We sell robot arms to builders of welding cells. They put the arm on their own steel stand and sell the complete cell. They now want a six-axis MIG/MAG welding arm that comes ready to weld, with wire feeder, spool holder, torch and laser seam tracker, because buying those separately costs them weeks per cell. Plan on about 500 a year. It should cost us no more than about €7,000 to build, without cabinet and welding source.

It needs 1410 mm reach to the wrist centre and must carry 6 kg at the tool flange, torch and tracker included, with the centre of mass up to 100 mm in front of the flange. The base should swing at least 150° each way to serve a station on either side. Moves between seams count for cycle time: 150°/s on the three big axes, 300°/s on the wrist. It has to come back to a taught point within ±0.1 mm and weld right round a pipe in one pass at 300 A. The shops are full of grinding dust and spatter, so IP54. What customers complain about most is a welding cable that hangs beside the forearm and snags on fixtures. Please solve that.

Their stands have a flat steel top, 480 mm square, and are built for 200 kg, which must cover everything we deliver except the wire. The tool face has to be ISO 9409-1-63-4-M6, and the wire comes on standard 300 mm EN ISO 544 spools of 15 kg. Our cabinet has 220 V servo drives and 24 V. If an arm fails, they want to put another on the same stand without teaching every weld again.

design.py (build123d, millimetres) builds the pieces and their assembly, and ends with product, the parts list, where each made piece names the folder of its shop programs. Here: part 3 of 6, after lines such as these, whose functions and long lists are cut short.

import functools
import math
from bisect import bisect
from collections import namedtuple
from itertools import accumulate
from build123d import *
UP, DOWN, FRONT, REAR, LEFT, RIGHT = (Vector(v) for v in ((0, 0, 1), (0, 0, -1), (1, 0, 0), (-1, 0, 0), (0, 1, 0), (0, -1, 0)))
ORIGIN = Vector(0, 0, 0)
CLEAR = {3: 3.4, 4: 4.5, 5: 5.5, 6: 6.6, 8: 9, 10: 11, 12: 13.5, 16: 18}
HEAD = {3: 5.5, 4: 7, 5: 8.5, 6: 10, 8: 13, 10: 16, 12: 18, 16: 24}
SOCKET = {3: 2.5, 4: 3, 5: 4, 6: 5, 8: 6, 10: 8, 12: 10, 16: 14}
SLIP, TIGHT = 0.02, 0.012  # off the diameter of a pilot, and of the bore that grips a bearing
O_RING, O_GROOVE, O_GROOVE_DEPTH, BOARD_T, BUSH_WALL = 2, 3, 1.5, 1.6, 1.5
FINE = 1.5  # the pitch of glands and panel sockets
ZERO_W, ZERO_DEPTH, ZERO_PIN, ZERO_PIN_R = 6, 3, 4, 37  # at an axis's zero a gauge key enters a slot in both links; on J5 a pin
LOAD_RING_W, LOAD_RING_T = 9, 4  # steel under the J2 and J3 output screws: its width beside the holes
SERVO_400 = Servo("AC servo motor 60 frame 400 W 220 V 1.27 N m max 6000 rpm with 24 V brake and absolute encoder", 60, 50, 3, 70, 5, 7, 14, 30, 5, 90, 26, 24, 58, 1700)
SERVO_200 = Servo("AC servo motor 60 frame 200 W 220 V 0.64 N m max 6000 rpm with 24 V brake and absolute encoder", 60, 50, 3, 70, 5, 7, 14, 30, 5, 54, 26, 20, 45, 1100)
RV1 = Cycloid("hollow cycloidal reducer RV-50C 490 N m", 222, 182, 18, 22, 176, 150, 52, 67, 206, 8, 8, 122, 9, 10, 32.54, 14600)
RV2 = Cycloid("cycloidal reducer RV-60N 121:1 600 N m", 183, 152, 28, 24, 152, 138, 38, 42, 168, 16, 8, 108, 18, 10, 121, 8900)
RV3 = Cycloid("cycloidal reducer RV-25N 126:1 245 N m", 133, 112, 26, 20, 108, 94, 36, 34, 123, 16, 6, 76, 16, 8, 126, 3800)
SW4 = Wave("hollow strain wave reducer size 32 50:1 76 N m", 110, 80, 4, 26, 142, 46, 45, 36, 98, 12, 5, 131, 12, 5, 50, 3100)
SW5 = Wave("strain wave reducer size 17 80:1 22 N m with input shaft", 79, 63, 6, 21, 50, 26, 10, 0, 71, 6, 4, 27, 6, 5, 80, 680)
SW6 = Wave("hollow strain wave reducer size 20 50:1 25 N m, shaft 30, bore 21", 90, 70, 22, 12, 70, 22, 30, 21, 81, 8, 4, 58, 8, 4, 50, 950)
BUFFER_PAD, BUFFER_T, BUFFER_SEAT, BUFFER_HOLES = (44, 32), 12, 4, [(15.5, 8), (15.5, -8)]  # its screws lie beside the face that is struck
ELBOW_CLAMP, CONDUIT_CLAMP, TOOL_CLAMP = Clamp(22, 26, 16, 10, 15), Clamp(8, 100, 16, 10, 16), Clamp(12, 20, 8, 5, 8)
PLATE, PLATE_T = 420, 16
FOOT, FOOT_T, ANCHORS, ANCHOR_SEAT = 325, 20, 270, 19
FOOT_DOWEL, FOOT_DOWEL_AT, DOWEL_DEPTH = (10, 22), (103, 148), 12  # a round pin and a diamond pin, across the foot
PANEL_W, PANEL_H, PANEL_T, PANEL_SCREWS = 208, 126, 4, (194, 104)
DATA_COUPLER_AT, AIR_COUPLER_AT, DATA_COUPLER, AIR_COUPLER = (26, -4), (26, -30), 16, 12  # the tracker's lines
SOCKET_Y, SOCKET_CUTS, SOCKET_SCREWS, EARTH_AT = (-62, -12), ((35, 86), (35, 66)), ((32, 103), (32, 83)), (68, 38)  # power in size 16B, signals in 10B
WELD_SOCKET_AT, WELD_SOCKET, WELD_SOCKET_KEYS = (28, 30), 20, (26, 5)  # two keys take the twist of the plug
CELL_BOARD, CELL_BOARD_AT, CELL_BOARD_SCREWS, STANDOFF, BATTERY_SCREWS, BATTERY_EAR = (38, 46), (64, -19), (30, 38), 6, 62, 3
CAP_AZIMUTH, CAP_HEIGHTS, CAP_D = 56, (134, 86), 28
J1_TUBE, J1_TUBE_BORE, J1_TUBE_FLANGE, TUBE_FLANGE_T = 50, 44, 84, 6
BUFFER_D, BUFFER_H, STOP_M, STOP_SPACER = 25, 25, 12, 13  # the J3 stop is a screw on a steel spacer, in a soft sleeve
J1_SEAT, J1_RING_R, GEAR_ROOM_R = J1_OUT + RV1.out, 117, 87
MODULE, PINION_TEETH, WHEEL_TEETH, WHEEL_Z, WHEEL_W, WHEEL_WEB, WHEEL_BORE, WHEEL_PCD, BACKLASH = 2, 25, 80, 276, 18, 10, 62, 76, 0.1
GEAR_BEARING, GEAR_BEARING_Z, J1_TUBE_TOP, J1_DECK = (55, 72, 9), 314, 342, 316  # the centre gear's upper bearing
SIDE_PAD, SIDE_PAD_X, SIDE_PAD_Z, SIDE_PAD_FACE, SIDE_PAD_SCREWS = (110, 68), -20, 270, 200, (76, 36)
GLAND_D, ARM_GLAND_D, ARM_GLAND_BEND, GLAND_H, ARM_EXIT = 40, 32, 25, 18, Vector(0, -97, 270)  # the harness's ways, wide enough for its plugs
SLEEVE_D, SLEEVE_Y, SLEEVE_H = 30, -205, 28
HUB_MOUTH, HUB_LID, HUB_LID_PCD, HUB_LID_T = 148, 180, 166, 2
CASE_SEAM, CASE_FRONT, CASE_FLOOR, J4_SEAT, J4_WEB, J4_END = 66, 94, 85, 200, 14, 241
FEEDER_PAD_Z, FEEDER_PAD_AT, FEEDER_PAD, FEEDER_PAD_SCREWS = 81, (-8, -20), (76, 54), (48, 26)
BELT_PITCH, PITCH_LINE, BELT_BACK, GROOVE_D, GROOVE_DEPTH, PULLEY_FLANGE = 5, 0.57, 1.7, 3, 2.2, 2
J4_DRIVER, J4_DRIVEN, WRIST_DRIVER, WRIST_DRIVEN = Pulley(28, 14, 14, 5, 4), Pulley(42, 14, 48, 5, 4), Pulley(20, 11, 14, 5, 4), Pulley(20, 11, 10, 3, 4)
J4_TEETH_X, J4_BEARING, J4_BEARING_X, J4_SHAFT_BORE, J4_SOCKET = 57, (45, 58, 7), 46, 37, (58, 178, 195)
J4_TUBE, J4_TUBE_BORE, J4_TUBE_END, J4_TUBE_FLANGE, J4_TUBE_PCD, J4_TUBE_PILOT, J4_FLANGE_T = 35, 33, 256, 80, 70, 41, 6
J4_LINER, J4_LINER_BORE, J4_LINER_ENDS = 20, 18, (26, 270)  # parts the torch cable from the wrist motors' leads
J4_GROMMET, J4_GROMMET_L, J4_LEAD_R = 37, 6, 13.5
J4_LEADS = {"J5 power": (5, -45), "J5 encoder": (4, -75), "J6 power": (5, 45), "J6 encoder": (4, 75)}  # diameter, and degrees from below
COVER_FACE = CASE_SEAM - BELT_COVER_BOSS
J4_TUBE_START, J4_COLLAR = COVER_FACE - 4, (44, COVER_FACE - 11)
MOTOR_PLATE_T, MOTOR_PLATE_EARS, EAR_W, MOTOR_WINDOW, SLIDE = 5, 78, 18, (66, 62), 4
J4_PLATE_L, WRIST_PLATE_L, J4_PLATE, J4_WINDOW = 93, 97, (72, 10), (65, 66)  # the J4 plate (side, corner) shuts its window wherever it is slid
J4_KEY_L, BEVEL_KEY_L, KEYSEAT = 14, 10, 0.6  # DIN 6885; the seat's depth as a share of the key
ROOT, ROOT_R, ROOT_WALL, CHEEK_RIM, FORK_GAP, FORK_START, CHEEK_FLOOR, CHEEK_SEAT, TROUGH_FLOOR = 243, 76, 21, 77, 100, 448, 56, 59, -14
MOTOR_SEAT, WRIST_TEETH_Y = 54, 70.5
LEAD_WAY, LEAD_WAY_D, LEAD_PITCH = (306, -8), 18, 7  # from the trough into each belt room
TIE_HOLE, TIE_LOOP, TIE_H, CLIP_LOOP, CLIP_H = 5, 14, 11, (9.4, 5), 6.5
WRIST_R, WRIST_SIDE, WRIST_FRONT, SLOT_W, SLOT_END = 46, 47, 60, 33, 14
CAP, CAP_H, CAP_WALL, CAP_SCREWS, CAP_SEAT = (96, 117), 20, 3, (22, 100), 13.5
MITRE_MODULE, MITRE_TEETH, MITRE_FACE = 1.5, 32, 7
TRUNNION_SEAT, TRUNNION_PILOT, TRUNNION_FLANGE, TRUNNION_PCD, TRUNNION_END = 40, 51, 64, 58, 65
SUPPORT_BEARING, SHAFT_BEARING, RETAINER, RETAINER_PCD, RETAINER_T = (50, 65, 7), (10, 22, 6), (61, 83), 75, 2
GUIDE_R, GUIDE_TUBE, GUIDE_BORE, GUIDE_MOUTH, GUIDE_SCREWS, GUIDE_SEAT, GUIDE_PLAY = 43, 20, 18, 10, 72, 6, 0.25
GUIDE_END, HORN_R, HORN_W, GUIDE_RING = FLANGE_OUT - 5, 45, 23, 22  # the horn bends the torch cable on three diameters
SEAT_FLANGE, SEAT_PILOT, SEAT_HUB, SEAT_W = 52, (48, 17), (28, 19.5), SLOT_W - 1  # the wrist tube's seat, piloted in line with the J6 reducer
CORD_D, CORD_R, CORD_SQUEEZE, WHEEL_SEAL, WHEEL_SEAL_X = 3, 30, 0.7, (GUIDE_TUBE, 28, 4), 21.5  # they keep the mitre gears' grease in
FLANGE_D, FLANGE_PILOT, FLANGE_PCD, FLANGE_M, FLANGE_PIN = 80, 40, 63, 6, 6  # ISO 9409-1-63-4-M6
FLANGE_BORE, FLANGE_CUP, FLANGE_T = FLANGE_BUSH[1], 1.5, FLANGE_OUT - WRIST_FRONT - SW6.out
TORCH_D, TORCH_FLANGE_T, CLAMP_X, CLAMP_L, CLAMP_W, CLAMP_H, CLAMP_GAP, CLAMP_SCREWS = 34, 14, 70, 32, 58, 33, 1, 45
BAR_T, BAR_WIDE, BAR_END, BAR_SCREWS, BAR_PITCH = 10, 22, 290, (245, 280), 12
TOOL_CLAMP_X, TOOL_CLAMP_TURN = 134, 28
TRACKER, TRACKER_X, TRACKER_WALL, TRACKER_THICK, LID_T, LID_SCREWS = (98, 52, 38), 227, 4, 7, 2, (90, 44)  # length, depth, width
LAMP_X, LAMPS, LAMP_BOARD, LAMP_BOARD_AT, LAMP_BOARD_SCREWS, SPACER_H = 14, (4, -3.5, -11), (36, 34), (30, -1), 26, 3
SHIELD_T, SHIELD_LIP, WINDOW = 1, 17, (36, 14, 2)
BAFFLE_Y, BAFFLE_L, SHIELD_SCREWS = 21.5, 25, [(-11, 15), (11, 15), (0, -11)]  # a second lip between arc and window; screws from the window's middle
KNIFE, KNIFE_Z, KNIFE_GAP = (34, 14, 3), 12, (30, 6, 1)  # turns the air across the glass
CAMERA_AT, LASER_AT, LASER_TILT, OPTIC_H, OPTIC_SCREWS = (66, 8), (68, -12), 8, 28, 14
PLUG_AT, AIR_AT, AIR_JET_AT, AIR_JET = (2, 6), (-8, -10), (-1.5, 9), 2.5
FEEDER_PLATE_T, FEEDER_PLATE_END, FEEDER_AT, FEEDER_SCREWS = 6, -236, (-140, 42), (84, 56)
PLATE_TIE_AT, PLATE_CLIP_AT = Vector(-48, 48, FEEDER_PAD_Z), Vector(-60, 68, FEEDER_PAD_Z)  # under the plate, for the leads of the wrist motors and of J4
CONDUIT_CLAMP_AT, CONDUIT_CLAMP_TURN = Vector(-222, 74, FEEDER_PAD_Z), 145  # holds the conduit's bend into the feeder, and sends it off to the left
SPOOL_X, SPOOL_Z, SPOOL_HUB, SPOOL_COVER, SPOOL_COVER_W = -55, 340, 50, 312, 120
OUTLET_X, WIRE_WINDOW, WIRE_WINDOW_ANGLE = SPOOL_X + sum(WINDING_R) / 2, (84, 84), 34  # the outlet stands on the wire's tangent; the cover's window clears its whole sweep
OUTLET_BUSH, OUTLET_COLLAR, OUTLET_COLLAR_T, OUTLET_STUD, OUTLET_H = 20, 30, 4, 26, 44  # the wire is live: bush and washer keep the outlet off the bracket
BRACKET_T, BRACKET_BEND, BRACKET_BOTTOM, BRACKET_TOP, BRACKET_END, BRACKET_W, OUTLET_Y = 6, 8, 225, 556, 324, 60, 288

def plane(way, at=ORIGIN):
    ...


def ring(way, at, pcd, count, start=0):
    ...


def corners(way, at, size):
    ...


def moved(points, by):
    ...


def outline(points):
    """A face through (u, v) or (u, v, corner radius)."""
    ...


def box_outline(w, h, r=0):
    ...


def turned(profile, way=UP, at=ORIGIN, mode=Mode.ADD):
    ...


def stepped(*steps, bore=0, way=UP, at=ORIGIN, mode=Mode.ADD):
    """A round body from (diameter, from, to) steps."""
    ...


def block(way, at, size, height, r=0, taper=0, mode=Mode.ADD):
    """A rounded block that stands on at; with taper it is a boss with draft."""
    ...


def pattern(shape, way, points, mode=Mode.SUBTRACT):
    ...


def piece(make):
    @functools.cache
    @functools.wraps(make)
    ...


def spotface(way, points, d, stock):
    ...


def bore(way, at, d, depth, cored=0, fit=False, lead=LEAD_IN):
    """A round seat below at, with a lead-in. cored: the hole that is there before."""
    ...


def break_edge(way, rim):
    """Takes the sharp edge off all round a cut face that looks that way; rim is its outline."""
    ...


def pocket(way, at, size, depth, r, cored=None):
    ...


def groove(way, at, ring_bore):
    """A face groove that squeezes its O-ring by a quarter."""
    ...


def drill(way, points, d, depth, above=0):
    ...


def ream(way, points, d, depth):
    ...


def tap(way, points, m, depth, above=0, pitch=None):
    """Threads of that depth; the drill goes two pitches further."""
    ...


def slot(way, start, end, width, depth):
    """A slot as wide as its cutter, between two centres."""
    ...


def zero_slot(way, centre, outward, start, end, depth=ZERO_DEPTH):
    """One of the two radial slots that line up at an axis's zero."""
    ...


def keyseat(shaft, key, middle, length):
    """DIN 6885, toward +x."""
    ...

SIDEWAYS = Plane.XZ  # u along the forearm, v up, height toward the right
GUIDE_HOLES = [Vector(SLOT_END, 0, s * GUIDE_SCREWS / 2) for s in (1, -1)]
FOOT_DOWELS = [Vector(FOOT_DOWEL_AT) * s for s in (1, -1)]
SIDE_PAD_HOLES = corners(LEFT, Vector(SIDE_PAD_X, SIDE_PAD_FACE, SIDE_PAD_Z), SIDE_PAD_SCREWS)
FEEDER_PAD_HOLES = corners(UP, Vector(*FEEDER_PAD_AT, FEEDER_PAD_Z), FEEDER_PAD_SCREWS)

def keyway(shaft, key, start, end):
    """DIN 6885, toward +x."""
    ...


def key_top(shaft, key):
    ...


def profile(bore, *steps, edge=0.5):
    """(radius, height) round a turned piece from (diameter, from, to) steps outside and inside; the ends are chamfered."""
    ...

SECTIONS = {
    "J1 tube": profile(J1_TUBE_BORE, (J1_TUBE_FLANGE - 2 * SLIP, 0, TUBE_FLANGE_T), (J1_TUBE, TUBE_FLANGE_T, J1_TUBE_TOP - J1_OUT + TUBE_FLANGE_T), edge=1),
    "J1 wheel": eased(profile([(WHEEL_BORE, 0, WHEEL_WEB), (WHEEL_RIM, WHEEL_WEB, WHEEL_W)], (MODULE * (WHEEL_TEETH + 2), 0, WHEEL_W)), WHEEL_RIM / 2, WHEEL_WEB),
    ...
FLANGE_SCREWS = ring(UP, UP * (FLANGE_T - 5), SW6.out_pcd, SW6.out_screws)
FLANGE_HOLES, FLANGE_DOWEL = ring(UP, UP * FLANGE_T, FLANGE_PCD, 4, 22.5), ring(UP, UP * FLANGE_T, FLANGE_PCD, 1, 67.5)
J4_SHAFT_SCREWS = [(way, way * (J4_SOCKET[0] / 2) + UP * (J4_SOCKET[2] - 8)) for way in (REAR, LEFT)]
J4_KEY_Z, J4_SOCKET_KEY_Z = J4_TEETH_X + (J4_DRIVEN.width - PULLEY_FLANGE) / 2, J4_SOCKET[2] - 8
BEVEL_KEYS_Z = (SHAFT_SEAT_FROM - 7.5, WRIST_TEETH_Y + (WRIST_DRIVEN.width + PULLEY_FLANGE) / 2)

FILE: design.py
@piece
def make_j4_shaft():
    with BuildPart() as shaft:
        turned(SECTIONS["J4 shaft"])
        keyseat(J4_DRIVEN.bore, J4_DRIVEN.key, J4_KEY_Z, J4_KEY_L)
        slot(FRONT, *(Vector(J4_SOCKET[0] / 2, 0, J4_SOCKET_KEY_Z + z) for z in (-5, 9)), J4_DRIVEN.key, (J4_SOCKET[0] - SW4.shaft) / 2 + 1)  # takes the reducer's key
        for way, at in J4_SHAFT_SCREWS:
            tap(way, [at], 5, 9)
    return shaft.part


@piece
def make_trunnion():
    with BuildPart() as trunnion:
        turned(SECTIONS["Trunnion"])
        drill(UP, ring(UP, UP * (TRUNNION_SEAT + 6), TRUNNION_PCD, 6, 30), CLEAR[3], 7)
    return trunnion.part


@piece
def make_bevel_shaft():
    with BuildPart() as shaft:
        turned(SECTIONS["Bevel shaft"])
        for z in BEVEL_KEYS_Z:
            keyseat(SHAFT_BEARING[0], WRIST_DRIVEN.key, z, BEVEL_KEY_L)
    return shaft.part


@piece
def make_tool_flange():
    with BuildPart() as flange:
        turned(SECTIONS["Tool flange"])
        spotface(UP, FLANGE_SCREWS, HEAD[4] + 1, 5)
        drill(UP, FLANGE_SCREWS, CLEAR[4], FLANGE_T - 4)
        tap(UP, FLANGE_HOLES, FLANGE_M, 13)
        ream(UP, FLANGE_DOWEL, FLANGE_PIN, 7)
        zero_slot(DOWN, DOWN * FLANGE_CUP, LEFT, FLANGE_D / 2 - 1, FLANGE_D / 2 + 4, 2 * ZERO_DEPTH)
    return flange.part


def tip_radius(pulley):
    return pulley.teeth * BELT_PITCH / 2 / math.pi - PITCH_LINE


def pulley_section(pulley):
    return profile(pulley.bore, (2 * tip_radius(pulley) + 5, 0, PULLEY_FLANGE), (2 * tip_radius(pulley), PULLEY_FLANGE, PULLEY_FLANGE + pulley.width), edge=0.3)


def groove_radius(pulley):
    return tip_radius(pulley) - GROOVE_DEPTH + GROOVE_D / 2


def set_screw_at(pulley, length):
    """Beside the key; it only keeps the pulley on its shaft."""
    return Vector(0, pulley.bore / 2 + length, PULLEY_FLANGE + pulley.width / 2)


def timing_pulley(pulley):
    """One flange."""
    with BuildPart() as wheel:
        turned(pulley_section(pulley))
        with BuildSketch(Plane.XY.offset(PULLEY_FLANGE)) as grooves:
            with PolarLocations(groove_radius(pulley) + 2, pulley.teeth):
                SlotCenterToCenter(4, GROOVE_D)
        extrude(grooves.sketch, pulley.width, mode=Mode.SUBTRACT)
        keyway(pulley.bore, pulley.key, 0, PULLEY_FLANGE + pulley.width)
        wall = tip_radius(pulley) - pulley.bore / 2
        tap(LEFT, [set_screw_at(pulley, wall)], pulley.screw, wall + 2)
    return wheel.part


@piece
def make_j4_motor_pulley():
    return timing_pulley(J4_DRIVER)


@piece
def make_j4_pulley():
    return timing_pulley(J4_DRIVEN)


@piece
def make_wrist_motor_pulley():
    return timing_pulley(WRIST_DRIVER)


@piece
def make_wrist_pulley():
    return timing_pulley(WRIST_DRIVEN)


# ================================================================ Flat pieces: each has its blank's face, which the laser follows
def holed(blank, points, d):
    return blank.make_holes([Wire.make_circle(d / 2, Plane((*tuple(p)[:2], 0))) for p in points])


def windowed(blank, points, size, r):
    return blank.make_holes([(Pos(*tuple(p)[:2]) * box_outline(*size, r)).outer_wire() for p in points])


def slotted(blank, points, size):
    return windowed(blank, points, size, min(size) / 2 - 0.05)


def disc(d):
    return Face(Wire.make_circle(d / 2))


def stand_plate_blank():
    """It is welded to the top of the stand."""
    return box_outline(PLATE, PLATE, 3)


@piece
def make_stand_plate():
    with BuildPart() as plate:
        extrude(stand_plate_blank(), PLATE_T, dir=UP)
        tap(UP, corners(UP, UP * PLATE_T, (ANCHORS, ANCHORS)), 16, PLATE_T + 4)
        ream(UP, moved(FOOT_DOWELS, UP * PLATE_T), FOOT_DOWEL[0], DOWEL_DEPTH)
        break_edge(UP, stand_plate_blank().outer_wire().translate(UP * PLATE_T))
    return plate.part


SOCKETS = [Vector(u, 0, PANEL_T) for u in SOCKET_Y]
SOCKET_HOLES = [p for at, size in zip(SOCKETS, SOCKET_SCREWS) for p in corners(UP, at, size)]
STANDOFFS = corners(UP, Vector(*CELL_BOARD_AT, PANEL_T), CELL_BOARD_SCREWS)
BATTERY_HOLES = [Vector(CELL_BOARD_AT[0], CELL_BOARD_AT[1] + s * BATTERY_SCREWS / 2, PANEL_T) for s in (1, -1)]

def connector_plate_blank():
    blank = holed(box_outline(PANEL_W, PANEL_H, 6), corners(UP, ORIGIN, PANEL_SCREWS), CLEAR[5])
    for at, size in zip(SOCKETS, SOCKET_CUTS):
        blank = windowed(blank, [at], size, 2)
    for at, thread in ((DATA_COUPLER_AT, DATA_COUPLER), (AIR_COUPLER_AT, AIR_COUPLER)):
        blank = holed(blank, [at], thread + 0.5)
    keyed_hole = disc(WELD_SOCKET + 0.5) + box_outline(WELD_SOCKET_KEYS[0] + 0.5, WELD_SOCKET_KEYS[1] + 0.3, 1)
    return holed(blank.make_holes([Pos(WELD_SOCKET_AT) * keyed_hole.face().outer_wire()]), [CELL_BOARD_AT], 6)


@piece
def make_connector_plate():
    with BuildPart() as plate:
        extrude(connector_plate_blank(), PANEL_T, dir=UP)
        tap(UP, SOCKET_HOLES, 4, PANEL_T + 2)
        tap(UP, BATTERY_HOLES, 3, PANEL_T + 1)
        tap(UP, [Vector(*EARTH_AT, PANEL_T)], 5, PANEL_T + 2)
        drill(UP, STANDOFFS, 4.2, PANEL_T + 1)
    return plate.part


def hub_lid_blank():
    return holed(holed(disc(HUB_LID), [ORIGIN], GLAND_D + 0.5), ring(UP, ORIGIN, HUB_LID_PCD, 6), CLEAR[5])


@piece
def make_hub_lid():
    with BuildPart() as lid:
        extrude(hub_lid_blank(), HUB_LID_T, dir=UP)
    return lid.part


def load_ring_blank(unit):
    """It spreads the preload of the output screws over the aluminium arm."""
    width = CLEAR[unit.out_m] + LOAD_RING_W
    return holed(holed(disc(unit.out_pcd + width), [ORIGIN], unit.out_pcd - width), ring(UP, ORIGIN, unit.out_pcd, unit.out_screws), CLEAR[unit.out_m])


def load_ring(unit):
    with BuildPart() as plate:
        extrude(load_ring_blank(unit), LOAD_RING_T, dir=UP)
    return plate.part


@piece
def make_j2_load_ring():
    return load_ring(RV2)


@piece
def make_j3_load_ring():
    return load_ring(RV3)


def retainer_blank():
    blank = holed(holed(disc(RETAINER[1]), [ORIGIN], RETAINER[0]), ring(UP, ORIGIN, RETAINER_PCD, 4, 45), CLEAR[3])
    return holed(blank, [FRONT * ZERO_PIN_R], CLEAR[ZERO_PIN])


@piece
def make_retainer():
    with BuildPart() as retainer:
        extrude(retainer_blank(), RETAINER_T, dir=UP)
    return retainer.part


def motor_plate_blank(lengthwise):
    """The slots let the motor slide away from the driven pulley."""
    (side, corner), length = ((SERVO_200.frame, 6), WRIST_PLATE_L) if lengthwise else (J4_PLATE, J4_PLATE_L)
    half, ear, end = side / 2, EAR_W / 2, length / 2
    quarter = [(end, ear, 5), (half, ear, 2), (half, half, corner)]
    upper = quarter + [(-x, y, r) for x, y, r in quarter[::-1]]
    blank = holed(outline(upper + [(-x, -y, r) for x, y, r in upper]), [ORIGIN], SERVO_200.pilot + 0.3)
    return slotted(blank, [(s * MOTOR_PLATE_EARS / 2, 0) for s in (1, -1)], (CLEAR[5] + SLIDE, CLEAR[5])[:: 1 if lengthwise else -1])


def motor_plate(lengthwise):
    with BuildPart() as plate:
        extrude(motor_plate_blank(lengthwise), MOTOR_PLATE_T, dir=UP)
        tap(UP, ring(UP, UP * MOTOR_PLATE_T, SERVO_200.pcd, 4, 45), SERVO_200.screw, MOTOR_PLATE_T + 2)
    return plate.part


@piece
def make_j4_motor_plate():
    return motor_plate(False)


@piece
def make_wrist_motor_plate():
    return motor_plate(True)


FEEDER_HOLES = corners(DOWN, Vector(*FEEDER_AT, FEEDER_PAD_Z), FEEDER_SCREWS)


def feeder_plate_blank():
    front, near, far = FEEDER_PAD_AT[0] + FEEDER_PAD[0] / 2, FEEDER_PAD_AT[1] - FEEDER_PAD[1] / 2, FEEDER_AT[1] + 46
    blank = outline([(front, near, 8), (front, 10, 8), (-70, far, 20), (FEEDER_PLATE_END, far, 10), (FEEDER_PLATE_END, -8, 10), (-80, near, 30)])
    blank = holed(holed(blank, [PLATE_TIE_AT, PLATE_CLIP_AT], TIE_HOLE), [CONDUIT_CLAMP_AT], CLEAR[CONDUIT_CLAMP.m])
    return holed(holed(blank, FEEDER_PAD_HOLES, CLEAR[8]), FEEDER_HOLES, CLEAR[6])


@piece
def make_feeder_plate():
    with BuildPart() as plate:
        extrude(feeder_plate_blank(), FEEDER_PLATE_T, dir=UP)
    return plate.part


def bent(blank, thickness, radius, folds, width, centre):
    """Folds the blank up by 90 degrees; a bend begins at each v of folds, runs away from v = 0 and is width wide about u = centre."""
    allowance, flat = bend_allowance(thickness, radius), blank
    beyond = lambda v, side: Pos(centre, v + side * 500) * box_outline(1000, 1000)
    for at in folds:
        flat -= beyond(at, math.copysign(1, at))
    extrude(flat, thickness, dir=UP)
    for at in folds:
        side = math.copysign(1, at)
        hinge_line = Axis((0, at, thickness + radius), FRONT * side)
        revolve(Plane.XZ.offset(-at) * Pos(centre, thickness / 2) * box_outline(width, thickness), hinge_line, 90)
        flap = Pos(0, -side * allowance) * (blank & beyond(at + side * allowance, side))
        extrude(flap.rotate(hinge_line, 90), thickness, dir=RIGHT * side)


def k_factor(thickness, radius):
    return 0.38 if radius <= thickness else 0.43


def bend_allowance(thickness, radius):
    return math.pi / 2 * (radius + k_factor(thickness, radius) * thickness)


BRACKET_FOLD = BRACKET_TOP - BRACKET_T - BRACKET_BEND


def spool_bracket_blank():
    """u runs rearward, v up."""
    flat = lambda y: BRACKET_FOLD + bend_allowance(BRACKET_T, BRACKET_BEND) + y - SIDE_PAD_FACE - BRACKET_T - BRACKET_BEND
    u, pad, top, half = -SPOOL_X, -SIDE_PAD_X, -OUTLET_X, BRACKET_W / 2
    blank = outline([(pad - 52, BRACKET_BOTTOM, 8), (u + half, BRACKET_BOTTOM, 8), (u + half, SPOOL_Z + 20, 30), (top + half, BRACKET_FOLD - 30, 30), (top + half, flat(BRACKET_END), 10),
                     (top - half, flat(BRACKET_END), 10), (top - half, BRACKET_FOLD - 60, 30), (pad - 52, SIDE_PAD_Z + 60, 30)])
    blank = holed(blank, [(-p.X, p.Z) for p in SIDE_PAD_HOLES], CLEAR[8])
    return holed(holed(blank, [(u, SPOOL_Z)], CLEAR[12]), [(top, flat(OUTLET_Y))], OUTLET_BUSH + 0.5)


@piece
def make_spool_bracket():
    blank = spool_bracket_blank()
    with BuildPart() as bracket:
        bent(blank, BRACKET_T, BRACKET_BEND, [BRACKET_FOLD], BRACKET_W, -OUTLET_X)
    return bracket.part


# ================================================================ Cable guides
@piece
def make_j4_tube():
    with BuildPart() as tube:
        stepped((J4_TUBE, J4_TUBE_START, J4_TUBE_END), bore=J4_TUBE_BORE)
    return tube.part


@piece
def make_j4_tube_flange():
    with BuildPart() as flange:
        turned(SECTIONS["J4 tube flange"])
        drill(DOWN, ring(UP, UP * (COVER_FACE - J4_FLANGE_T), J4_TUBE_PCD, 4, 45), CLEAR[4], J4_FLANGE_T + 1)
    return flange.part


@piece
def make_j4_liner():
    with BuildPart() as liner:
        stepped((J4_LINER, *J4_LINER_ENDS), bore=J4_LINER_BORE)
    return liner.part


WRIST_TUBE_SKIN = [(GUIDE_TUBE / 2 - 0.15, GUIDE_MOUTH), (GUIDE_TUBE / 2, GUIDE_MOUTH + 1), (GUIDE_TUBE / 2, GUIDE_END - 1), (GUIDE_TUBE / 2 - 0.15, GUIDE_END)]


@piece
def make_wrist_tube():
    """Takes the torch cable through the fast shaft of J6, between its seat and the flange's bush; the mitre wheel's seal runs on it."""
    with BuildPart() as tube:
        turned([(GUIDE_BORE / 2, GUIDE_MOUTH), *WRIST_TUBE_SKIN, (GUIDE_BORE / 2, GUIDE_END)])
    return tube.part


@piece
def make_tube_seat():
    """Its flats pass the wrist's slot; the guide clamps its flange to the slot's end."""
    with BuildPart() as seat:
        turned(SECTIONS["Tube seat"])
        block(UP, ORIGIN, (SEAT_W, 2 * SEAT_FLANGE), SEAT_HUB[1], mode=Mode.INTERSECT)
    return seat.part


@functools.cache
def guide_horn():
    """The torch cable's room: a bell mouth between two cheeks."""
    throat, rim = Vector(GUIDE_BORE / 2, GUIDE_MOUTH), Vector(GUIDE_BORE / 2 + HORN_R, GUIDE_MOUTH - HORN_R)
    middle = Vector(rim.X, throat.Y) + Vector(-HORN_R, 0).rotate(Axis.Z, 45)
    rest = [rim, Vector(rim.X, -GUIDE_R - 2), Vector(0, -GUIDE_R - 2), Vector(0, GUIDE_MOUTH), throat]
    with BuildPart() as horn:
        turned(Face(Wire([Edge.make_three_point_arc(throat, middle, rim), *(Edge.make_line(a, b) for a, b in zip(rest, rest[1:]))])), FRONT)
        extrude(SIDEWAYS * box_outline(200, 200), HORN_W / 2, both=True, mode=Mode.INTERSECT)
    return horn.part


def cord_outline(radius, end):
    """Round the J5 axis and forward to the slot's end."""
    a, b = Vector(0, radius), Vector(0, -radius)
    rest = [b, b + FRONT * end, a + FRONT * end, a]
    return Face(Wire([Edge.make_three_point_arc(a, (-radius, 0), b), *(Edge.make_line(p, q) for p, q in zip(rest, rest[1:]))]))


@functools.cache
def cord_groove():
    """One groove over both cheeks and the front, round all that opens into the gear room."""
    depth, half = CORD_D - CORD_SQUEEZE, (CORD_D + 1) / 2
    with BuildPart() as room:
        extrude(SIDEWAYS * cord_outline(CORD_R + half, SLOT_END + 1), SLOT_W / 2, both=True)
        extrude(SIDEWAYS * cord_outline(CORD_R - half, SLOT_END + 1), SLOT_W / 2, both=True, mode=Mode.SUBTRACT)
        block(REAR, FRONT * (SLOT_END - depth), (SLOT_W - 2 * depth, 2 * GUIDE_R), 2 * GUIDE_R, mode=Mode.SUBTRACT)
    return room.part


@piece
def make_wrist_guide():
    """Fills the wrist's slot, shuts the gear room and leads the torch cable into J6."""
    with BuildPart() as guide:
        extrude(SIDEWAYS * cord_outline(GUIDE_R, SLOT_END), SLOT_W / 2 - GUIDE_PLAY, both=True)
        block(FRONT, FRONT * GUIDE_MOUTH, (SLOT_W, SEAT_FLANGE + 1), SLOT_END - GUIDE_MOUTH, mode=Mode.SUBTRACT)
        groove(FRONT, FRONT * GUIDE_MOUTH, GUIDE_RING)
        add([guide_horn(), cord_groove()], mode=Mode.SUBTRACT)
        for at in GUIDE_HOLES:
            stepped((CLEAR[3], 0, GUIDE_SEAT), (HEAD[3] + 1, GUIDE_SEAT, 2 * GUIDE_R), way=REAR, at=at, mode=Mode.SUBTRACT)
    return guide.part


# ================================================================ Milled pieces
def cap_outline():
    return box_outline(*CAP, 40)


@piece
def make_wrist_cap():
    seats = corners(UP, UP * CAP_SEAT, CAP_SCREWS)
    with BuildPart() as cap:
        extrude(cap_outline(), CAP_H, dir=UP)
        bore(DOWN, ORIGIN, SW6.outer + 1, CAP_H - CAP_WALL)
        bore(DOWN, UP * (CAP_H - CAP_WALL), FLANGE_D + 2, CAP_WALL + 1, lead=0)
        spotface(UP, seats, HEAD[4] + 1, CAP_H - CAP_SEAT)
        drill(UP, seats, CLEAR[4], CAP_SEAT + 1)
        zero_slot(UP, UP * CAP_H, LEFT, FLANGE_D / 2, CAP[1] / 2 + 2, CAP_WALL / 2)
    return cap.part


def clamp_outline():
    """One half, across the torch; it lies toward +v."""
    half = CLAMP_W / 2
    return outline([(-half, CLAMP_GAP / 2), (half, CLAMP_GAP / 2), (half, CLAMP_H - 13), (half - 13, CLAMP_H), (13 - half, CLAMP_H), (-half, CLAMP_H - 13)])


CLAMP_HOLES = [Vector(s * CLAMP_SCREWS / 2, CLAMP_GAP / 2, CLAMP_L / 2) for s in (1, -1)]
CLAMP_SEATS = moved(CLAMP_HOLES, LEFT * 14)
BAR_SEATS = [Vector(s * BAR_PITCH / 2, CLAMP_H - BAR_T / 2, 5) for s in (1, -1)]


def clamp_half():
    extrude(clamp_outline(), CLAMP_L, dir=UP)
    bore(UP, UP * CLAMP_L, TORCH_D, CLAMP_L + 1, lead=0)


@piece
def make_tracker_clamp():
    with BuildPart() as clamp:
        clamp_half()
        spotface(LEFT, CLAMP_SEATS, HEAD[5] + 1, CLAMP_H - 14)
        drill(LEFT, CLAMP_SEATS, CLEAR[5], 15)
        spotface(DOWN, BAR_SEATS, HEAD[4] + 1, 5)
        drill(DOWN, BAR_SEATS, CLEAR[4], CLAMP_L - 4)
    return clamp.part


@piece
def make_clamp_cap():
    with BuildPart() as clamp:
        clamp_half()
        tap(RIGHT, CLAMP_HOLES, 5, 13)
    return clamp.part


BAR_START = CLAMP_X + CLAMP_L


@piece
def make_tracker_bar():
    with BuildPart() as bar:
        block(FRONT, ORIGIN, (BAR_T, BAR_WIDE), BAR_END - BAR_START)
        tap(REAR, [UP * (s * BAR_PITCH / 2) for s in (1, -1)], 4, 11)
        drill(LEFT, [Vector(x - BAR_START, BAR_T / 2, 0) for x in BAR_SCREWS], CLEAR[4], BAR_T + 1)
        tap(RIGHT, [Vector(TOOL_CLAMP_X - BAR_START, -BAR_T / 2, 0)], TOOL_CLAMP.m, BAR_T + 2)
    return bar.part


TRACKER_L, TRACKER_D, TRACKER_W = TRACKER
TRACKER_FLOOR, TRACKER_RIM = TRACKER_WALL - TRACKER_W / 2, TRACKER_W / 2
LID_HOLES = corners(UP, Vector(TRACKER_L / 2, 0, TRACKER_RIM), LID_SCREWS)
LAMP_BOARD_HOLES = [Vector(*LAMP_BOARD_AT, TRACKER_FLOOR) + Vector(s, s) * (LAMP_BOARD_SCREWS / 2) for s in (1, -1)]
OPTIC_SEATS = [Vector(*at, -TRACKER_RIM) + Vector(s * OPTIC_SCREWS / 2, 0).rotate(Axis.Z, turn) for at, turn in ((CAMERA_AT, 0), (LASER_AT, LASER_TILT)) for s in (1, -1)]
LAMP_HOLES = [Vector(LAMP_X, -TRACKER_D / 2, z) for z in LAMPS]
WINDOW_AT = Vector(TRACKER_L, (TRACKER_WALL - TRACKER_THICK) / 2, TRACKER_FLOOR + OPTIC_H / 2)
SHIELD_HOLES = [WINDOW_AT + Vector(0, y, z) for y, z in SHIELD_SCREWS]
KNIFE_AT = Vector(TRACKER_L + SHIELD_T, WINDOW_AT.Y, KNIFE_Z)


def tracker_outline():
    return Pos(TRACKER_L / 2, 0) * box_outline(TRACKER_L, TRACKER_D, 2)


@piece
def make_tracker_case():
    with BuildPart() as case:
        extrude(tracker_outline(), TRACKER_RIM, both=True)
        pocket(UP, Vector((TRACKER_L + TRACKER_THICK - TRACKER_WALL) / 2, WINDOW_AT.Y, TRACKER_RIM), (TRACKER_L - TRACKER_WALL - TRACKER_THICK, TRACKER_D - TRACKER_WALL - TRACKER_THICK), TRACKER_W - TRACKER_WALL, 10)
        tap(UP, LID_HOLES, 3, 8)
        tap(DOWN, moved(LAMP_BOARD_HOLES, DOWN * TRACKER_WALL), 3, TRACKER_WALL + 1)
        drill(DOWN, OPTIC_SEATS, CLEAR[3], TRACKER_WALL + 1)
        ream(RIGHT, LAMP_HOLES, 5, TRACKER_WALL + 2)
        tap(LEFT, [Vector(x - TRACKER_X, TRACKER_D / 2, 0) for x in BAR_SCREWS], 4, 9)
        pocket(FRONT, WINDOW_AT, (WINDOW[0] + 0.2, WINDOW[1] + 0.2), WINDOW[2], 3)
        pocket(FRONT, WINDOW_AT, (WINDOW[0] - 4, WINDOW[1] - 3), 12, 3)
        tap(FRONT, SHIELD_HOLES, 3, TRACKER_WALL + 1)
        drill(FRONT, [Vector(TRACKER_L, *AIR_JET_AT)], AIR_JET, TRACKER_WALL + 1)  # the cooling air leaves into the air knife
        tap(REAR, [Vector(0, *PLUG_AT)], DATA_COUPLER, TRACKER_THICK + 4, pitch=FINE)  # M16 x 1.5 for an M12 socket to IEC 61076-2-101
        tap(REAR, [Vector(0, *AIR_AT)], 5, TRACKER_THICK + 3)
    return case.part


def tracker_lid_blank():
    return holed(tracker_outline(), LID_HOLES, CLEAR[3])


@piece
def make_tracker_lid():
    with BuildPart() as lid:
        extrude(tracker_lid_blank(), LID_T, dir=UP)
    return lid.part


SHIELD_FOLDS = [TRACKER_D / 2 - 2 * SHIELD_T, 2 * SHIELD_T - BAFFLE_Y]


def arc_shield_blank():
    """u runs across the tracker's width, v toward its lamps."""
    bend = bend_allowance(SHIELD_T, SHIELD_T) - 2 * SHIELD_T
    tip, baffle = SHIELD_FOLDS[0] + bend + SHIELD_LIP, SHIELD_FOLDS[1] - bend - BAFFLE_L
    blank = outline([(-TRACKER_RIM, baffle, 4), (TRACKER_RIM, baffle, 4), (TRACKER_RIM, tip, 4), (-TRACKER_RIM, tip, 4)])
    blank = holed(windowed(blank, [(WINDOW_AT.Z, -WINDOW_AT.Y)], (WINDOW[1] - 3, WINDOW[0] - 4), 3), [*((p.Z, -p.Y) for p in SHIELD_HOLES), (AIR_JET_AT[1], -AIR_JET_AT[0])], CLEAR[3])
    return slotted(blank, [(s * (TRACKER_RIM - 5), tip - 6.5) for s in (1, -1)], (3.5, 8))


@piece
def make_arc_shield():
    blank = arc_shield_blank()
    with BuildPart() as shield:
        bent(blank, SHIELD_T, SHIELD_T, SHIELD_FOLDS, TRACKER_W, 0)
    return shield.part


def knife_outline():
    return box_outline(*KNIFE[:2], 2)


@piece
def make_air_knife():
    """Lies on the shield."""
    with BuildPart() as knife:
        extrude(knife_outline(), KNIFE[2], dir=UP)
        pocket(DOWN, Vector(0, -KNIFE[1] / 2), (KNIFE_GAP[0], 2 * KNIFE_GAP[1]), KNIFE_GAP[2], 3)
        drill(DOWN, [Vector(p.Y - KNIFE_AT.Y, p.Z - KNIFE_Z) for p in SHIELD_HOLES[:2]], CLEAR[3], KNIFE[2] + 0.5)
    return knife.part


# ================================================================ Circuit boards, bare
CELL_BOARD_HOLES, LAMP_BOARD_OWN = corners(UP, ORIGIN, CELL_BOARD_SCREWS), [Vector(s, s) * (LAMP_BOARD_SCREWS / 2) for s in (1, -1)]


@piece
def make_battery_board():
    with BuildPart() as board:
        extrude(holed(box_outline(*CELL_BOARD), CELL_BOARD_HOLES, 3.2), BOARD_T, dir=UP)
    return board.part


@piece
def make_tracker_board():
    with BuildPart() as board:
        extrude(holed(box_outline(*LAMP_BOARD), LAMP_BOARD_OWN, 3.2), BOARD_T, dir=UP)
    return board.part


# ================================================================ Bought pieces, drawn simply to their sizes
def hexagon(across, start, end, way=UP, at=ORIGIN, mode=Mode.ADD):
    extrude(plane(way, at + way * start) * outline([tuple(p)[:2] for p in ring(UP, ORIGIN, across / math.cos(math.pi / 6), 6)]), end - start, dir=way, mode=mode)


@piece
def make_screw(m, length):  # ISO 4762
    with BuildPart() as screw:
        turned([(0, -length), (m / 2 - 0.4, -length), (m / 2, 0.4 - length), (m / 2, 0), (HEAD[m] / 2, 0), (HEAD[m] / 2, 0.9 * m), (HEAD[m] / 2 - 0.1 * m, m), (0, m)])
        hexagon(SOCKET[m], 0.45 * m, m, mode=Mode.SUBTRACT)
    return screw.part


@piece
def make_set_screw(m, length):  # ISO 4026
    with BuildPart() as screw:
        turned([(0, -length), (m / 2 - 0.45, -length), (m / 2, 0.45 - length), (m / 2, 0), (0, 0)])
        hexagon(m / 2, -m / 2, 0, mode=Mode.SUBTRACT)
    return screw.part


@piece
def make_dowel(d, length):  # ISO 2338
    with BuildPart() as dowel:
        turned(profile(0, (d, 0, length), edge=0.1 * d))
    return dowel.part


@piece
def make_diamond_pin(d, length, shank, head, land, width):
    """A round shank, and a head that is relieved to two lands along y"""
    half, edge = [(width / 2, 0), (land / 2, d / 2), (-land / 2, d / 2)], 0.1 * d
    with BuildPart() as pin:
        turned(profile(0, (head, length / 2 - edge, length), edge=edge))
        extrude(outline(half + [(-u, -v) for u, v in half]), length, dir=UP, mode=Mode.INTERSECT)
        turned(profile(0, (shank, 0, length / 2), edge=edge))
    return pin.part


@piece
def make_sleeve(bore_d, outer, length):  # washers, spacers and standoffs
    with BuildPart() as sleeve:
        stepped((outer, 0, length), bore=bore_d)
    return sleeve.part


@piece
def make_outlet_bush():
    with BuildPart() as bush:
        stepped((OUTLET_BUSH, 0.5 - BRACKET_T - 2 * OUTLET_COLLAR_T, -OUTLET_COLLAR_T), (OUTLET_COLLAR, -OUTLET_COLLAR_T, 0), bore=16.3)
    return bush.part


@piece
def make_nut(m, across, height):  # ISO 4032
    with BuildPart() as nut:
        hexagon(across, 0, height)
        stepped((m, 0, height), mode=Mode.SUBTRACT)
    return nut.part


def bearing_split(size):
    return size[0] + 0.32 * (size[1] - size[0])


@piece
def make_inner_ring(size):
    split, width = bearing_split(size), size[2]
    with BuildPart() as inner:
        turned(profile(size[0], (split, 0, 2), (split + 4, 2, width - 2), (split, width - 2, width), edge=0.3))  # with its row of balls
    return inner.part


@piece
def make_outer_ring(size):
    split, width = bearing_split(size) + 0.1, size[2]
    with BuildPart() as outer:
        turned(profile(split, (size[1], 0, width), edge=0.3))
        stepped((split + 4, 1.95, width - 1.95), mode=Mode.SUBTRACT)
    return outer.part


@piece
def make_o_ring(bore_d):
    with BuildPart() as seal:
        Torus((bore_d + O_RING) / 2, O_RING / 2)
    return seal.part


@piece
def make_lip_seal(size):
    lip, outer, width, k = size[0] / 2 - 0.2, size[1] / 2 + 0.1, size[2], min(size[2], (size[1] - size[0]) / 2) / 8
    with BuildPart() as seal:
        turned([(outer, 0), (outer, width), (lip + 1.5 * k, width), (lip, 2.5 * k), (lip, 1.5 * k), (lip + 1.8 * k, 1.5 * k), (lip + 3 * k, 6 * k), (outer - 2 * k, 6 * k), (outer - 2 * k, 0)])
    return seal.part


@piece
def make_guide_cord():
    """An O-ring cord, as it lies in the guide's groove."""
    sunk, bend = (CORD_D - CORD_SQUEEZE) / 2, CORD_D * 0.7
    x, y, edges = SLOT_END - sunk, SLOT_W / 2 - sunk, []
    for s in (1, -1):
        edges += [Edge.make_three_point_arc((0, s * y, CORD_R), (-CORD_R, s * y, 0), (0, s * y, -CORD_R))]
        edges += [Edge.make_line((x, bend - y, s * CORD_R), (x, y - bend, s * CORD_R))]
        for z in (CORD_R, -CORD_R):
            edges += [Edge.make_line((0, s * y, z), (x - bend, s * y, z)), Edge.make_tangent_arc((x - bend, s * y, z), FRONT, (x, s * (y - bend), z))]
    path = Wire.combine(edges)[0]
    with BuildPart() as cord:
        sweep(Plane(path @ 0, z_dir=path % 0) * disc(CORD_D), path)
    return cord.part


def key_block(shaft, key, middle, length):
    """A key that comes fitted in a bought shaft."""
    block(FRONT, Vector(shaft / 2 - 1, 0, middle), (key - 0.04, length), key_top(shaft, key) - shaft / 2 + 0.7, key / 2 - 0.1)


@piece
def make_key(key, length):  # DIN 6885 A
    with BuildPart() as bar:
        block(FRONT, ORIGIN, (key - SLIP, length - 0.2), key, key / 2 - 0.05)
    return bar.part


@piece
def make_buffer():
    with BuildPart() as buffer:
        turned([(HEAD[STOP_M] / 2 - 0.2, 0), (BUFFER_D / 2, 0), (BUFFER_D / 2, BUFFER_H, 1.5), (HEAD[STOP_M] / 2 - 0.2, BUFFER_H)])
    return buffer.part


@piece
def make_buffer_pad():
    with BuildPart() as pad:
        block(UP, ORIGIN, BUFFER_PAD, BUFFER_T, 2)
        for at in BUFFER_HOLES:
            stepped((CLEAR[5], 0, BUFFER_SEAT), (HEAD[5] + 1, BUFFER_SEAT, BUFFER_T), at=Vector(at), mode=Mode.SUBTRACT)
    return pad.part


@piece
def make_blanking_plug():
    with BuildPart() as plug:
        turned([(0, -8), (8, -8), (8, 0), (CAP_D / 2, 0), (CAP_D / 2, 14, 3), (0, 14)])
        hexagon(10, 8, 14, mode=Mode.SUBTRACT)
    return plug.part


@piece
def make_drain_port():
    """Outside it is like the blanking plug; the J1 drain hose ends on its tail."""
    with BuildPart() as port:
        add(make_blanking_plug())
        stepped((12, -24, -8))
        stepped((6, -24, 2), mode=Mode.SUBTRACT)
    return port.part


@piece
def make_drain_union():
    with BuildPart() as union:
        hexagon(11, 0, 6)
        stepped((8, -TUBE_FLANGE_T, 0), (11, 0, 20))
        stepped((5.5, -TUBE_FLANGE_T, 20), mode=Mode.SUBTRACT)
    return union.part


@piece
def make_eye_bolt():  # DIN 580 M12
    with BuildPart() as bolt:
        turned([(0, -20), (6, -20), (6, 0), (15, 0), (15, 4), (10, 9), (0, 9)])
        with Locations(Plane.XZ.shift_origin((0, 0, 26))):
            Torus(21, 6)
    return bolt.part


@piece
def make_gland():
    with BuildPart() as gland:
        hexagon(GLAND_D + 7, 0, 5)
        stepped((GLAND_D, -8, 0), (GLAND_D + 6, 0, GLAND_H))
        stepped((SLEEVE_D, -8, GLAND_H), mode=Mode.SUBTRACT)
    return gland.part


@piece
def make_cable_bush(hole, length):
    with BuildPart() as bush:
        stepped((hole + 4, -BUSH_WALL, 0), (hole + 0.3, 0, length), bore=hole - 2 * BUSH_WALL)
    return bush.part


@piece
def make_lead_grommet():
    """Slit, and tight round a wrist motor's two leads"""
    with BuildPart() as grommet:
        stepped((LEAD_WAY_D + 3, -BUSH_WALL, 0), (LEAD_WAY_D + 1.2, 0, 5))
        for s, d in ((1, 5), (-1, 4)):
            stepped((d, -BUSH_WALL, 5), at=FRONT * (s * LEAD_PITCH / 2), mode=Mode.SUBTRACT)
    return grommet.part


@piece
def make_j4_grommet(liner_play):
    """Slit; it grips each lead in a hole of its own, round the liner"""
    with BuildPart() as grommet:
        stepped((J4_GROMMET + 0.6, 0, J4_GROMMET_L), bore=J4_LINER + liner_play)
        for d, degrees in J4_LEADS.values():
            stepped((d, 0, J4_GROMMET_L), at=(RIGHT * J4_LEAD_R).rotate(Axis.Z, degrees), mode=Mode.SUBTRACT)
    return grommet.part


@piece
def make_earth_lug():
    with BuildPart() as lug:
        block(UP, LEFT * 4, (10, 18), 0.8, 4.5)
        stepped((5, 9, 18), bore=3, way=LEFT, at=UP * 2.6)
        stepped((5.3, 0, 1), mode=Mode.SUBTRACT)
    return lug.part


@piece
def make_holder(bore_d, height):
    """A hinged conduit holder on an M8 stud; the cable runs along y."""
    with BuildPart() as holder:
        turned([(0, -10), (4, -10), (4, 0), (9, 0), (9, 0.3 * (height - bore_d / 2)), (5, 0.6 * (height - bore_d / 2)), (5, height), (0, height)])
        stepped((bore_d + 10, -7, 7), way=LEFT, at=UP * height)
        stepped((bore_d, -7, 7), way=LEFT, at=UP * height, mode=Mode.SUBTRACT)
    return holder.part


@piece
def make_arm_gland():
    """A swivel elbow that turns the harness up the arm's inner face and grips its sleeve"""
    grip, mouth, bend = ELBOW_CLAMP.bore, (RIGHT + UP) * ARM_GLAND_BEND, Axis(RIGHT * ARM_GLAND_BEND, FRONT)
    with BuildPart() as gland:
        stepped((ARM_GLAND_D, -8, 0))
        hexagon(ARM_GLAND_D + 7, 0, 4)
        revolve(disc(grip + 6), bend, 90)
        stepped((grip + 10, 0, GLAND_H), way=RIGHT, at=mouth)
        stepped((grip, -8, 0), mode=Mode.SUBTRACT)
        revolve(disc(grip), bend, 90, mode=Mode.SUBTRACT)
        stepped((grip, 0, GLAND_H), way=RIGHT, at=mouth, mode=Mode.SUBTRACT)
    return gland.part


@piece
def make_cable_clamp(clamp):
    """The leads run along x. Post, band, lining and closing screw are drawn as one"""
    wall, post = clamp.width / 4, 0.8 * clamp.m
    ear = Vector(0, clamp.bore / 2 + 2 * wall, clamp.height - wall)
    with BuildPart() as band:
        turned([(0, -clamp.stud), (clamp.m / 2, -clamp.stud), (clamp.m / 2, 0), (post, 0), (post, clamp.height), (0, clamp.height)])
        stepped((clamp.bore + 2 * wall, -clamp.width / 2 - 0.5, clamp.width / 2 + 0.5), way=FRONT, at=UP * clamp.height)
        block(UP, ear, (3 * wall, 3 * wall), 2 * wall, 1)
        stepped((2 * wall, 0, 3 * wall), at=ear + LEFT * (wall / 4))
        stepped((clamp.bore, -clamp.width, clamp.width), way=FRONT, at=UP * clamp.height, mode=Mode.SUBTRACT)
    return band.part


@piece
def make_lead_clip():
    """Holds a motor's two leads flat, along x. Its fir-tree foot is drawn smooth"""
    with BuildPart() as clip:
        stepped((TIE_HOLE + 0.2, -8, 0.5), (TIE_HOLE + 2, 0.5, 3))
        block(FRONT, Vector(-3, 0, CLIP_H), (CLIP_LOOP[0] + 3, CLIP_LOOP[1] + 3), 6, 3.4)
        block(FRONT, Vector(-3, 0, CLIP_H), CLIP_LOOP, 6, 1.9, mode=Mode.SUBTRACT)
    return clip.part


@piece
def make_cable_tie():
    """Its fir-tree foot is drawn smooth"""
    with BuildPart() as tie:
        stepped((TIE_HOLE + 0.2, -8, 0.5), (TIE_HOLE + 3, 0.5, TIE_H - TIE_LOOP / 2 - 0.5))
        stepped((TIE_LOOP + 2.4, -2, 2), bore=TIE_LOOP, way=LEFT, at=UP * TIE_H)
        block(UP, UP * (TIE_H + TIE_LOOP / 2 + 0.5), (6, 6), 4, 1)
    return tie.part


# ---- Servo motors: z = 0 is the flange's face, the shaft points along +z, the plugs along -y
def motor_section(servo):
    half, relief = servo.frame / 2, servo.pcd / 8**0.5 - HEAD[servo.screw] / 2 - 1
    quarter = [(half, relief, 1), (relief, relief, HEAD[servo.screw] / 2), (relief, half, 1)]
    return outline([(*tuple(Vector(x, y).rotate(Axis.Z, 90 * k))[:2], r) for k in range(4) for x, y, r in quarter])


SIGNAL_SOCKET, POWER_SOCKET = 7, 12


def socket_at(servo, power=False):
    """One socket for power and brake, one for the encoder. The wrist motors have both on their end."""
    if servo is SERVO_200:
        return Vector(9 if power else -9, 0, -servo.stator - servo.brake - servo.encoder - 3)
    if power:
        return Vector(0, -servo.frame / 2 - (POWER_SOCKET if servo.frame > 60 else 2), -servo.stator - servo.brake / 2)
    return Vector(0, -servo.cap / 2 - 3, -servo.stator - servo.brake - SIGNAL_SOCKET)

@piece
def make_stator(servo):
    with BuildPart() as stator:
        block(DOWN, ORIGIN, (servo.frame, servo.frame), servo.flange, servo.frame / 10)
        turned(profile(0, (servo.pilot - SLIP, -1, servo.spigot)))
        extrude(motor_section(servo), servo.stator, dir=DOWN)
        stepped((servo.shaft + 6.1, -servo.stator, -servo.stator + 8), (servo.frame * 0.5 + 1, -servo.stator + 8, -servo.flange - 8), (servo.shaft + 6.1, -servo.flange - 8, servo.spigot), mode=Mode.SUBTRACT)
        pattern(Solid.make_cylinder(CLEAR[servo.screw] / 2, servo.flange), DOWN, ring(UP, ORIGIN, servo.pcd, 4, 45))
    return stator.part


@piece
def make_brake(servo):
    with BuildPart() as brake:
        extrude(Plane.XY.offset(-servo.stator) * motor_section(servo), servo.brake, dir=DOWN)
        stepped((servo.shaft + 6.1, -servo.stator - servo.brake, -servo.stator), mode=Mode.SUBTRACT)
        if servo.frame > 60:
            stepped((servo.shaft + 4, 0, POWER_SOCKET + 1), way=LEFT, at=socket_at(servo, True))
        elif servo is SERVO_400:
            block(LEFT, socket_at(servo, True), (14, 14), 3, 2)
    return brake.part


@piece
def make_encoder(servo):
    start, side = -servo.stator - servo.brake, servo.cap
    with BuildPart() as encoder:
        block(DOWN, UP * start, (side, side), servo.encoder - 6, side / 3)
        block(DOWN, UP * start, (side - 12, side - 12), servo.encoder, side / 4)
        if servo.frame > 80:
            for x in (-30, -15, 0, 15, 30):  # cooling ribs
                block(DOWN, Vector(0, x, start), (side - 4, 5), servo.encoder - 2, 2)
        extrude(Plane.XY.offset(start) * motor_section(servo), servo.encoder, dir=DOWN, mode=Mode.INTERSECT)
        if servo is SERVO_200:
            for power in (True, False):
                block(UP, socket_at(servo, power), (10, 14 if power else 12), 4, 2)
        else:
            block(RIGHT, DOWN * (SIGNAL_SOCKET - start), (16, 12), side / 2 + 3, 2)
        stepped((servo.shaft + 6.1, start - 8, start), mode=Mode.SUBTRACT)
    return encoder.part


@piece
def make_rotor(servo):
    journal, tail = servo.shaft + 6, -servo.stator - servo.brake - 7
    with BuildPart() as rotor:
        turned(profile(0, (journal, tail, -servo.stator + 8.5), (servo.frame * 0.5, -servo.stator + 8.5, -servo.flange - 8.5), (journal, -servo.flange - 8.5, servo.spigot + 1), (servo.shaft - SLIP, servo.spigot + 1, servo.reach)))
        block(FRONT, UP * ((servo.reach + servo.spigot) / 2 + 1), (servo.key - 0.04, servo.reach - servo.spigot - 8), key_top(servo.shaft, servo.key) - 0.3, servo.key / 2 - 0.1)
        if servo.frame > 60:
            tap(UP, [UP * servo.reach], servo.screw, 20)
    return rotor.part


# ---- Cycloidal reducers
def main_bearing_seats(unit):
    return 2 - unit.back, unit.out - 22


def make_main_bearing(unit):
    return make_sleeve(unit.carrier - 8, unit.carrier + 8, 12)


def o_ring_bores(unit):
    """The one round the case's pilot, and the one in the output's face."""
    return unit.pilot - 3, unit.hole + 8


@piece
def make_cycloid_case(unit):
    with BuildPart() as case:
        turned(profile(unit.carrier + 0.1, (unit.pilot - SLIP, -unit.back, 0), (unit.outer, 0, unit.flange), (unit.nose, unit.flange, unit.out - 6)))
        for z in main_bearing_seats(unit):
            stepped((unit.carrier + 8, z, z + 12), mode=Mode.SUBTRACT)
        stepped((unit.outer, -3.4, -0.6), bore=o_ring_bores(unit)[0], mode=Mode.SUBTRACT)
        pattern(Solid.make_cylinder(CLEAR[unit.case_m] / 2, unit.flange), UP, ring(UP, ORIGIN, unit.case_pcd, unit.case_screws, 180 / unit.case_screws))
    return case.part


@piece
def make_cycloid_output(unit):
    groove = o_ring_bores(unit)[1]
    with BuildPart() as carrier:
        turned(profile(unit.hole + 0.1, (unit.carrier - SLIP, 1 - unit.back, unit.out)))
        for z in main_bearing_seats(unit):
            stepped((unit.carrier, z - 0.05, z + 12.05), bore=unit.carrier - 8.1, mode=Mode.SUBTRACT)
        stepped((groove + 4.8, unit.out - 1.5, unit.out), bore=groove - 0.8, mode=Mode.SUBTRACT)
        if unit is RV1:  # the centre gear's bearing
            stepped((unit.hole + 8.1, 11.95, 20.05), mode=Mode.SUBTRACT)
        tap(UP, ring(UP, UP * unit.out, unit.out_pcd, unit.out_screws), unit.out_m, 18)
    return carrier.part


@piece
def make_centre_gear():
    """The hollow input of the J1 reducer, with the seats for its wheel and its upper bearing."""
    seat, journal = J1_SEAT - WHEEL_Z, J1_SEAT - GEAR_BEARING_Z
    with BuildPart() as hub:
        turned(profile(J1_TUBE + 1.5, (GEAR_BEARING[0] + TIGHT, journal - GEAR_BEARING[2], journal), (GEAR_BEARING[0] + 4, journal, seat - WHEEL_WEB), (WHEEL_BORE - SLIP, seat - WHEEL_WEB, seat),
                       (WHEEL_PCD + 14, seat, seat + 12), (RV1.hole, seat + 12, 12), (RV1.hole + 8, 12, 20)))
        tap(DOWN, ring(DOWN, UP * seat, WHEEL_PCD, 6), 5, 14)
    return hub.part


J2_GEAR_END, J3_GEAR_END = 86, 94


@piece
def make_input_gear(unit, servo, end):
    """The input of the J2 or J3 reducer, in its motor's frame."""
    sleeve = servo.reach + 25
    with BuildPart() as gear:
        turned(profile([(servo.shaft, servo.spigot + 1, servo.reach + 1), (CLEAR[servo.screw], servo.reach + 1, end)], (unit.hole - 2, servo.spigot + 1, sleeve), (servo.shaft - 2, sleeve, end)))
        keyway(servo.shaft, servo.key, servo.spigot + 1, servo.reach)
    return gear.part


# ---- Strain-wave reducers: case, output, wave generator, and the crossed roller ring as (bore, outside, from, to)
SW4_RING, SW5_RING, SW6_RING = (78, 96, 17, 25), (45, 58, 13, 19), (65, 75, 4, 10)


def roller_room(size, inside):
    stepped((size[1] + 0.1 * inside, size[2] - 0.05 * inside, size[3] + 0.05 * inside), bore=size[0] - 0.1 * inside, mode=Mode.SUBTRACT)


def make_roller_ring(size):
    return make_sleeve(size[0], size[1], size[3] - size[2])


@piece
def make_j4_case():
    with BuildPart() as case:
        turned(profile([(SW4.shaft + 0.1, -SW4.back, 4), (84.1, 4, SW4.flange)], (SW4.pilot - SLIP, -SW4.back, 0), (SW4.outer, 0, SW4.flange)))
        roller_room(SW4_RING, False)
        tap(DOWN, ring(DOWN, ORIGIN, SW4.case_pcd, SW4.case_screws, 15), SW4.case_m, 13)
    return case.part


@piece
def make_j4_output():
    with BuildPart() as output:
        turned(profile([(71, 5, 22), (SW4.shaft + 0.1, 22, SW4.out)], (84, 5, SW4.flange + 2), (SW4.output - SLIP, SW4.flange + 2, SW4.out)))
        roller_room(SW4_RING, True)
        pattern(Solid.make_cylinder(CLEAR[SW4.out_m] / 2, SW4.out - SW4.flange), DOWN, ring(UP, UP * SW4.out, SW4.out_pcd, SW4.out_screws, 15))
    return output.part


@piece
def make_j4_generator():
    with BuildPart() as generator:
        turned(profile(SW4.bore, (SW4.shaft - SLIP, J4_SOCKET[1] - J4_SEAT, 4.5), (70, 4.5, 21.5), (SW4.shaft, 21.5, SW4.out - 1)))
        key_block(SW4.shaft, J4_DRIVEN.key, J4_SOCKET_KEY_Z - J4_SEAT, J4_KEY_L)
    return generator.part


@piece
def make_j5_case():
    with BuildPart() as case:
        turned(profile([(SW5.shaft + 0.1, -SW5.back - 3, 2), (SW5.output + 0.1, 2, SW5.flange)], (50, -SW5.back - 3, -SW5.back), (SW5.outer, -SW5.back, 0), (SW5.pilot - SLIP, 0, SW5.flange)))
        roller_room(SW5_RING, False)
        pattern(Solid.make_cylinder(CLEAR[SW5.case_m] / 2, SW5.back), DOWN, ring(UP, ORIGIN, SW5.case_pcd, SW5.case_screws, 30))
    return case.part


@piece
def make_j5_output():
    with BuildPart() as output:
        turned(profile(0, (SW5.output - SLIP, 3, SW5.out)))
        stepped((37, 3, 12.5), mode=Mode.SUBTRACT)
        roller_room(SW5_RING, True)
        tap(UP, ring(UP, UP * SW5.out, SW5.out_pcd, SW5.out_screws, 30), SW5.out_m, 9)
    return output.part


@piece
def make_j5_generator():
    with BuildPart() as generator:
        turned(profile(0, (SW5.shaft - SLIP, CHEEK_SEAT - WRIST_TEETH_Y - WRIST_DRIVEN.width - PULLEY_FLANGE, 2.5), (36, 2.5, 12)))
        key_block(SW5.shaft, WRIST_DRIVEN.key, CHEEK_SEAT - BEVEL_KEYS_Z[1], BEVEL_KEY_L)
    return generator.part


@piece
def make_j6_case():
    with BuildPart() as case:
        turned(profile([(SW6.shaft + 0.1, -SW6.back, -16), (60.1, -16, 2), (SW6.output + 0.1, 2, SW6.flange)], (SW6.pilot - SLIP, -SW6.back, 0), (SW6.outer, 0, SW6.flange)))
        roller_room(SW6_RING, False)
        pattern(Solid.make_cylinder(CLEAR[SW6.case_m] / 2, SW6.flange), UP, ring(UP, ORIGIN, SW6.case_pcd, SW6.case_screws, 22.5))
    return case.part


@piece
def make_j6_output():
    with BuildPart() as output:
        turned(profile([(51, -15, -2), (SW6.shaft + 0.1, -2, SW6.out)], (60, -15, 2.5), (SW6.output - SLIP, 2.5, SW6.out)))
        roller_room(SW6_RING, True)
        tap(UP, ring(UP, UP * SW6.out, SW6.out_pcd, SW6.out_screws), SW6.out_m, 9)
    return output.part


MITRE_R = MITRE_MODULE * MITRE_TEETH / 2
MITRE_BACK = MITRE_R + 3


@piece
def make_j6_generator():
    with BuildPart() as generator:
        turned(profile(SW6.bore, (SW6.shaft - SLIP, MITRE_BACK - WRIST_FRONT, -15.5), (50, -15.5, -2.5), (SW6.shaft, -2.5, SW6.out - 1)))
        key_block(SW6.shaft, MITRE_WHEEL[3], MITRE_BACK + 5 - WRIST_FRONT, 8)
    return generator.part


# ---- Spiral mitre gears about their common apex, drawn with straight teeth
def mitre_teeth():
    """The teeth, seen from the apex on the plane z = MITRE_BACK."""
    lean, angle = math.sqrt(0.5), math.radians(20)
    cone = MITRE_R / lean
    involute = lambda r: math.tan(a := math.acos(min(cone * math.cos(angle) / r, 1))) - a
    flank = [(r * lean * MITRE_BACK / (MITRE_R + (cone - r) * lean), math.degrees(((math.pi * MITRE_MODULE / 2 - BACKLASH) / 2 / cone + involute(cone) - involute(r)) / lean))
             for r in (cone + k * MITRE_MODULE for k in (-1.25, -0.45, 0.25, 1))]
    return [Vector(r, 0, MITRE_BACK).rotate(Axis.Z, 360 * k / MITRE_TEETH + s * a) for k in range(MITRE_TEETH) for s in (-1, 1) for r, a in flank[:: -s]]


MITRE_WHEEL, MITRE_PINION = (44, 36.5, SW6.shaft, 4), (22, TRUNNION_SEAT - 6.5, SHAFT_BEARING[0], WRIST_DRIVEN.key)  # hub, its end, bore, key
MITRE_SCREW_Z = MITRE_BACK + 3


@piece
def make_mitre_gear(hub, end, bore_d, key):
    heel, toe, points = 2 * MITRE_R, 2 * MITRE_R - MITRE_FACE * 2**0.5, mitre_teeth()
    with BuildPart() as gear:
        add(Solid.make_loft([Wire.make_polygon([p * 0.6 for p in points]), Wire.make_polygon(points)], True))
        turned([(0, toe - 17.5), (17.5, toe - 17.5), (21, toe - 21), (27, heel - 27), (22, heel - 22), (0, heel - 22)], mode=Mode.INTERSECT)
        stepped((hub, heel - 23, end))
        if bore_d > GUIDE_TUBE:
            seat = WHEEL_SEAL_X + WHEEL_SEAL[2]
            stepped((WHEEL_SEAL[1], 0, seat), (SW6.bore + 1, seat, MITRE_BACK), (bore_d, MITRE_BACK, end), mode=Mode.SUBTRACT)
            keyway(bore_d, key, MITRE_BACK, end)
        else:
            stepped((bore_d + 3, end, TRUNNION_SEAT + 1 - SHAFT_BEARING[2]))
            stepped((bore_d, 0, TRUNNION_SEAT), mode=Mode.SUBTRACT)
            keyway(bore_d + 0.6, key, 0, TRUNNION_SEAT)
        tap(LEFT, [Vector(0, hub / 2, MITRE_SCREW_Z)], 4, (hub - bore_d) / 2 + 0.5)
    return gear.part
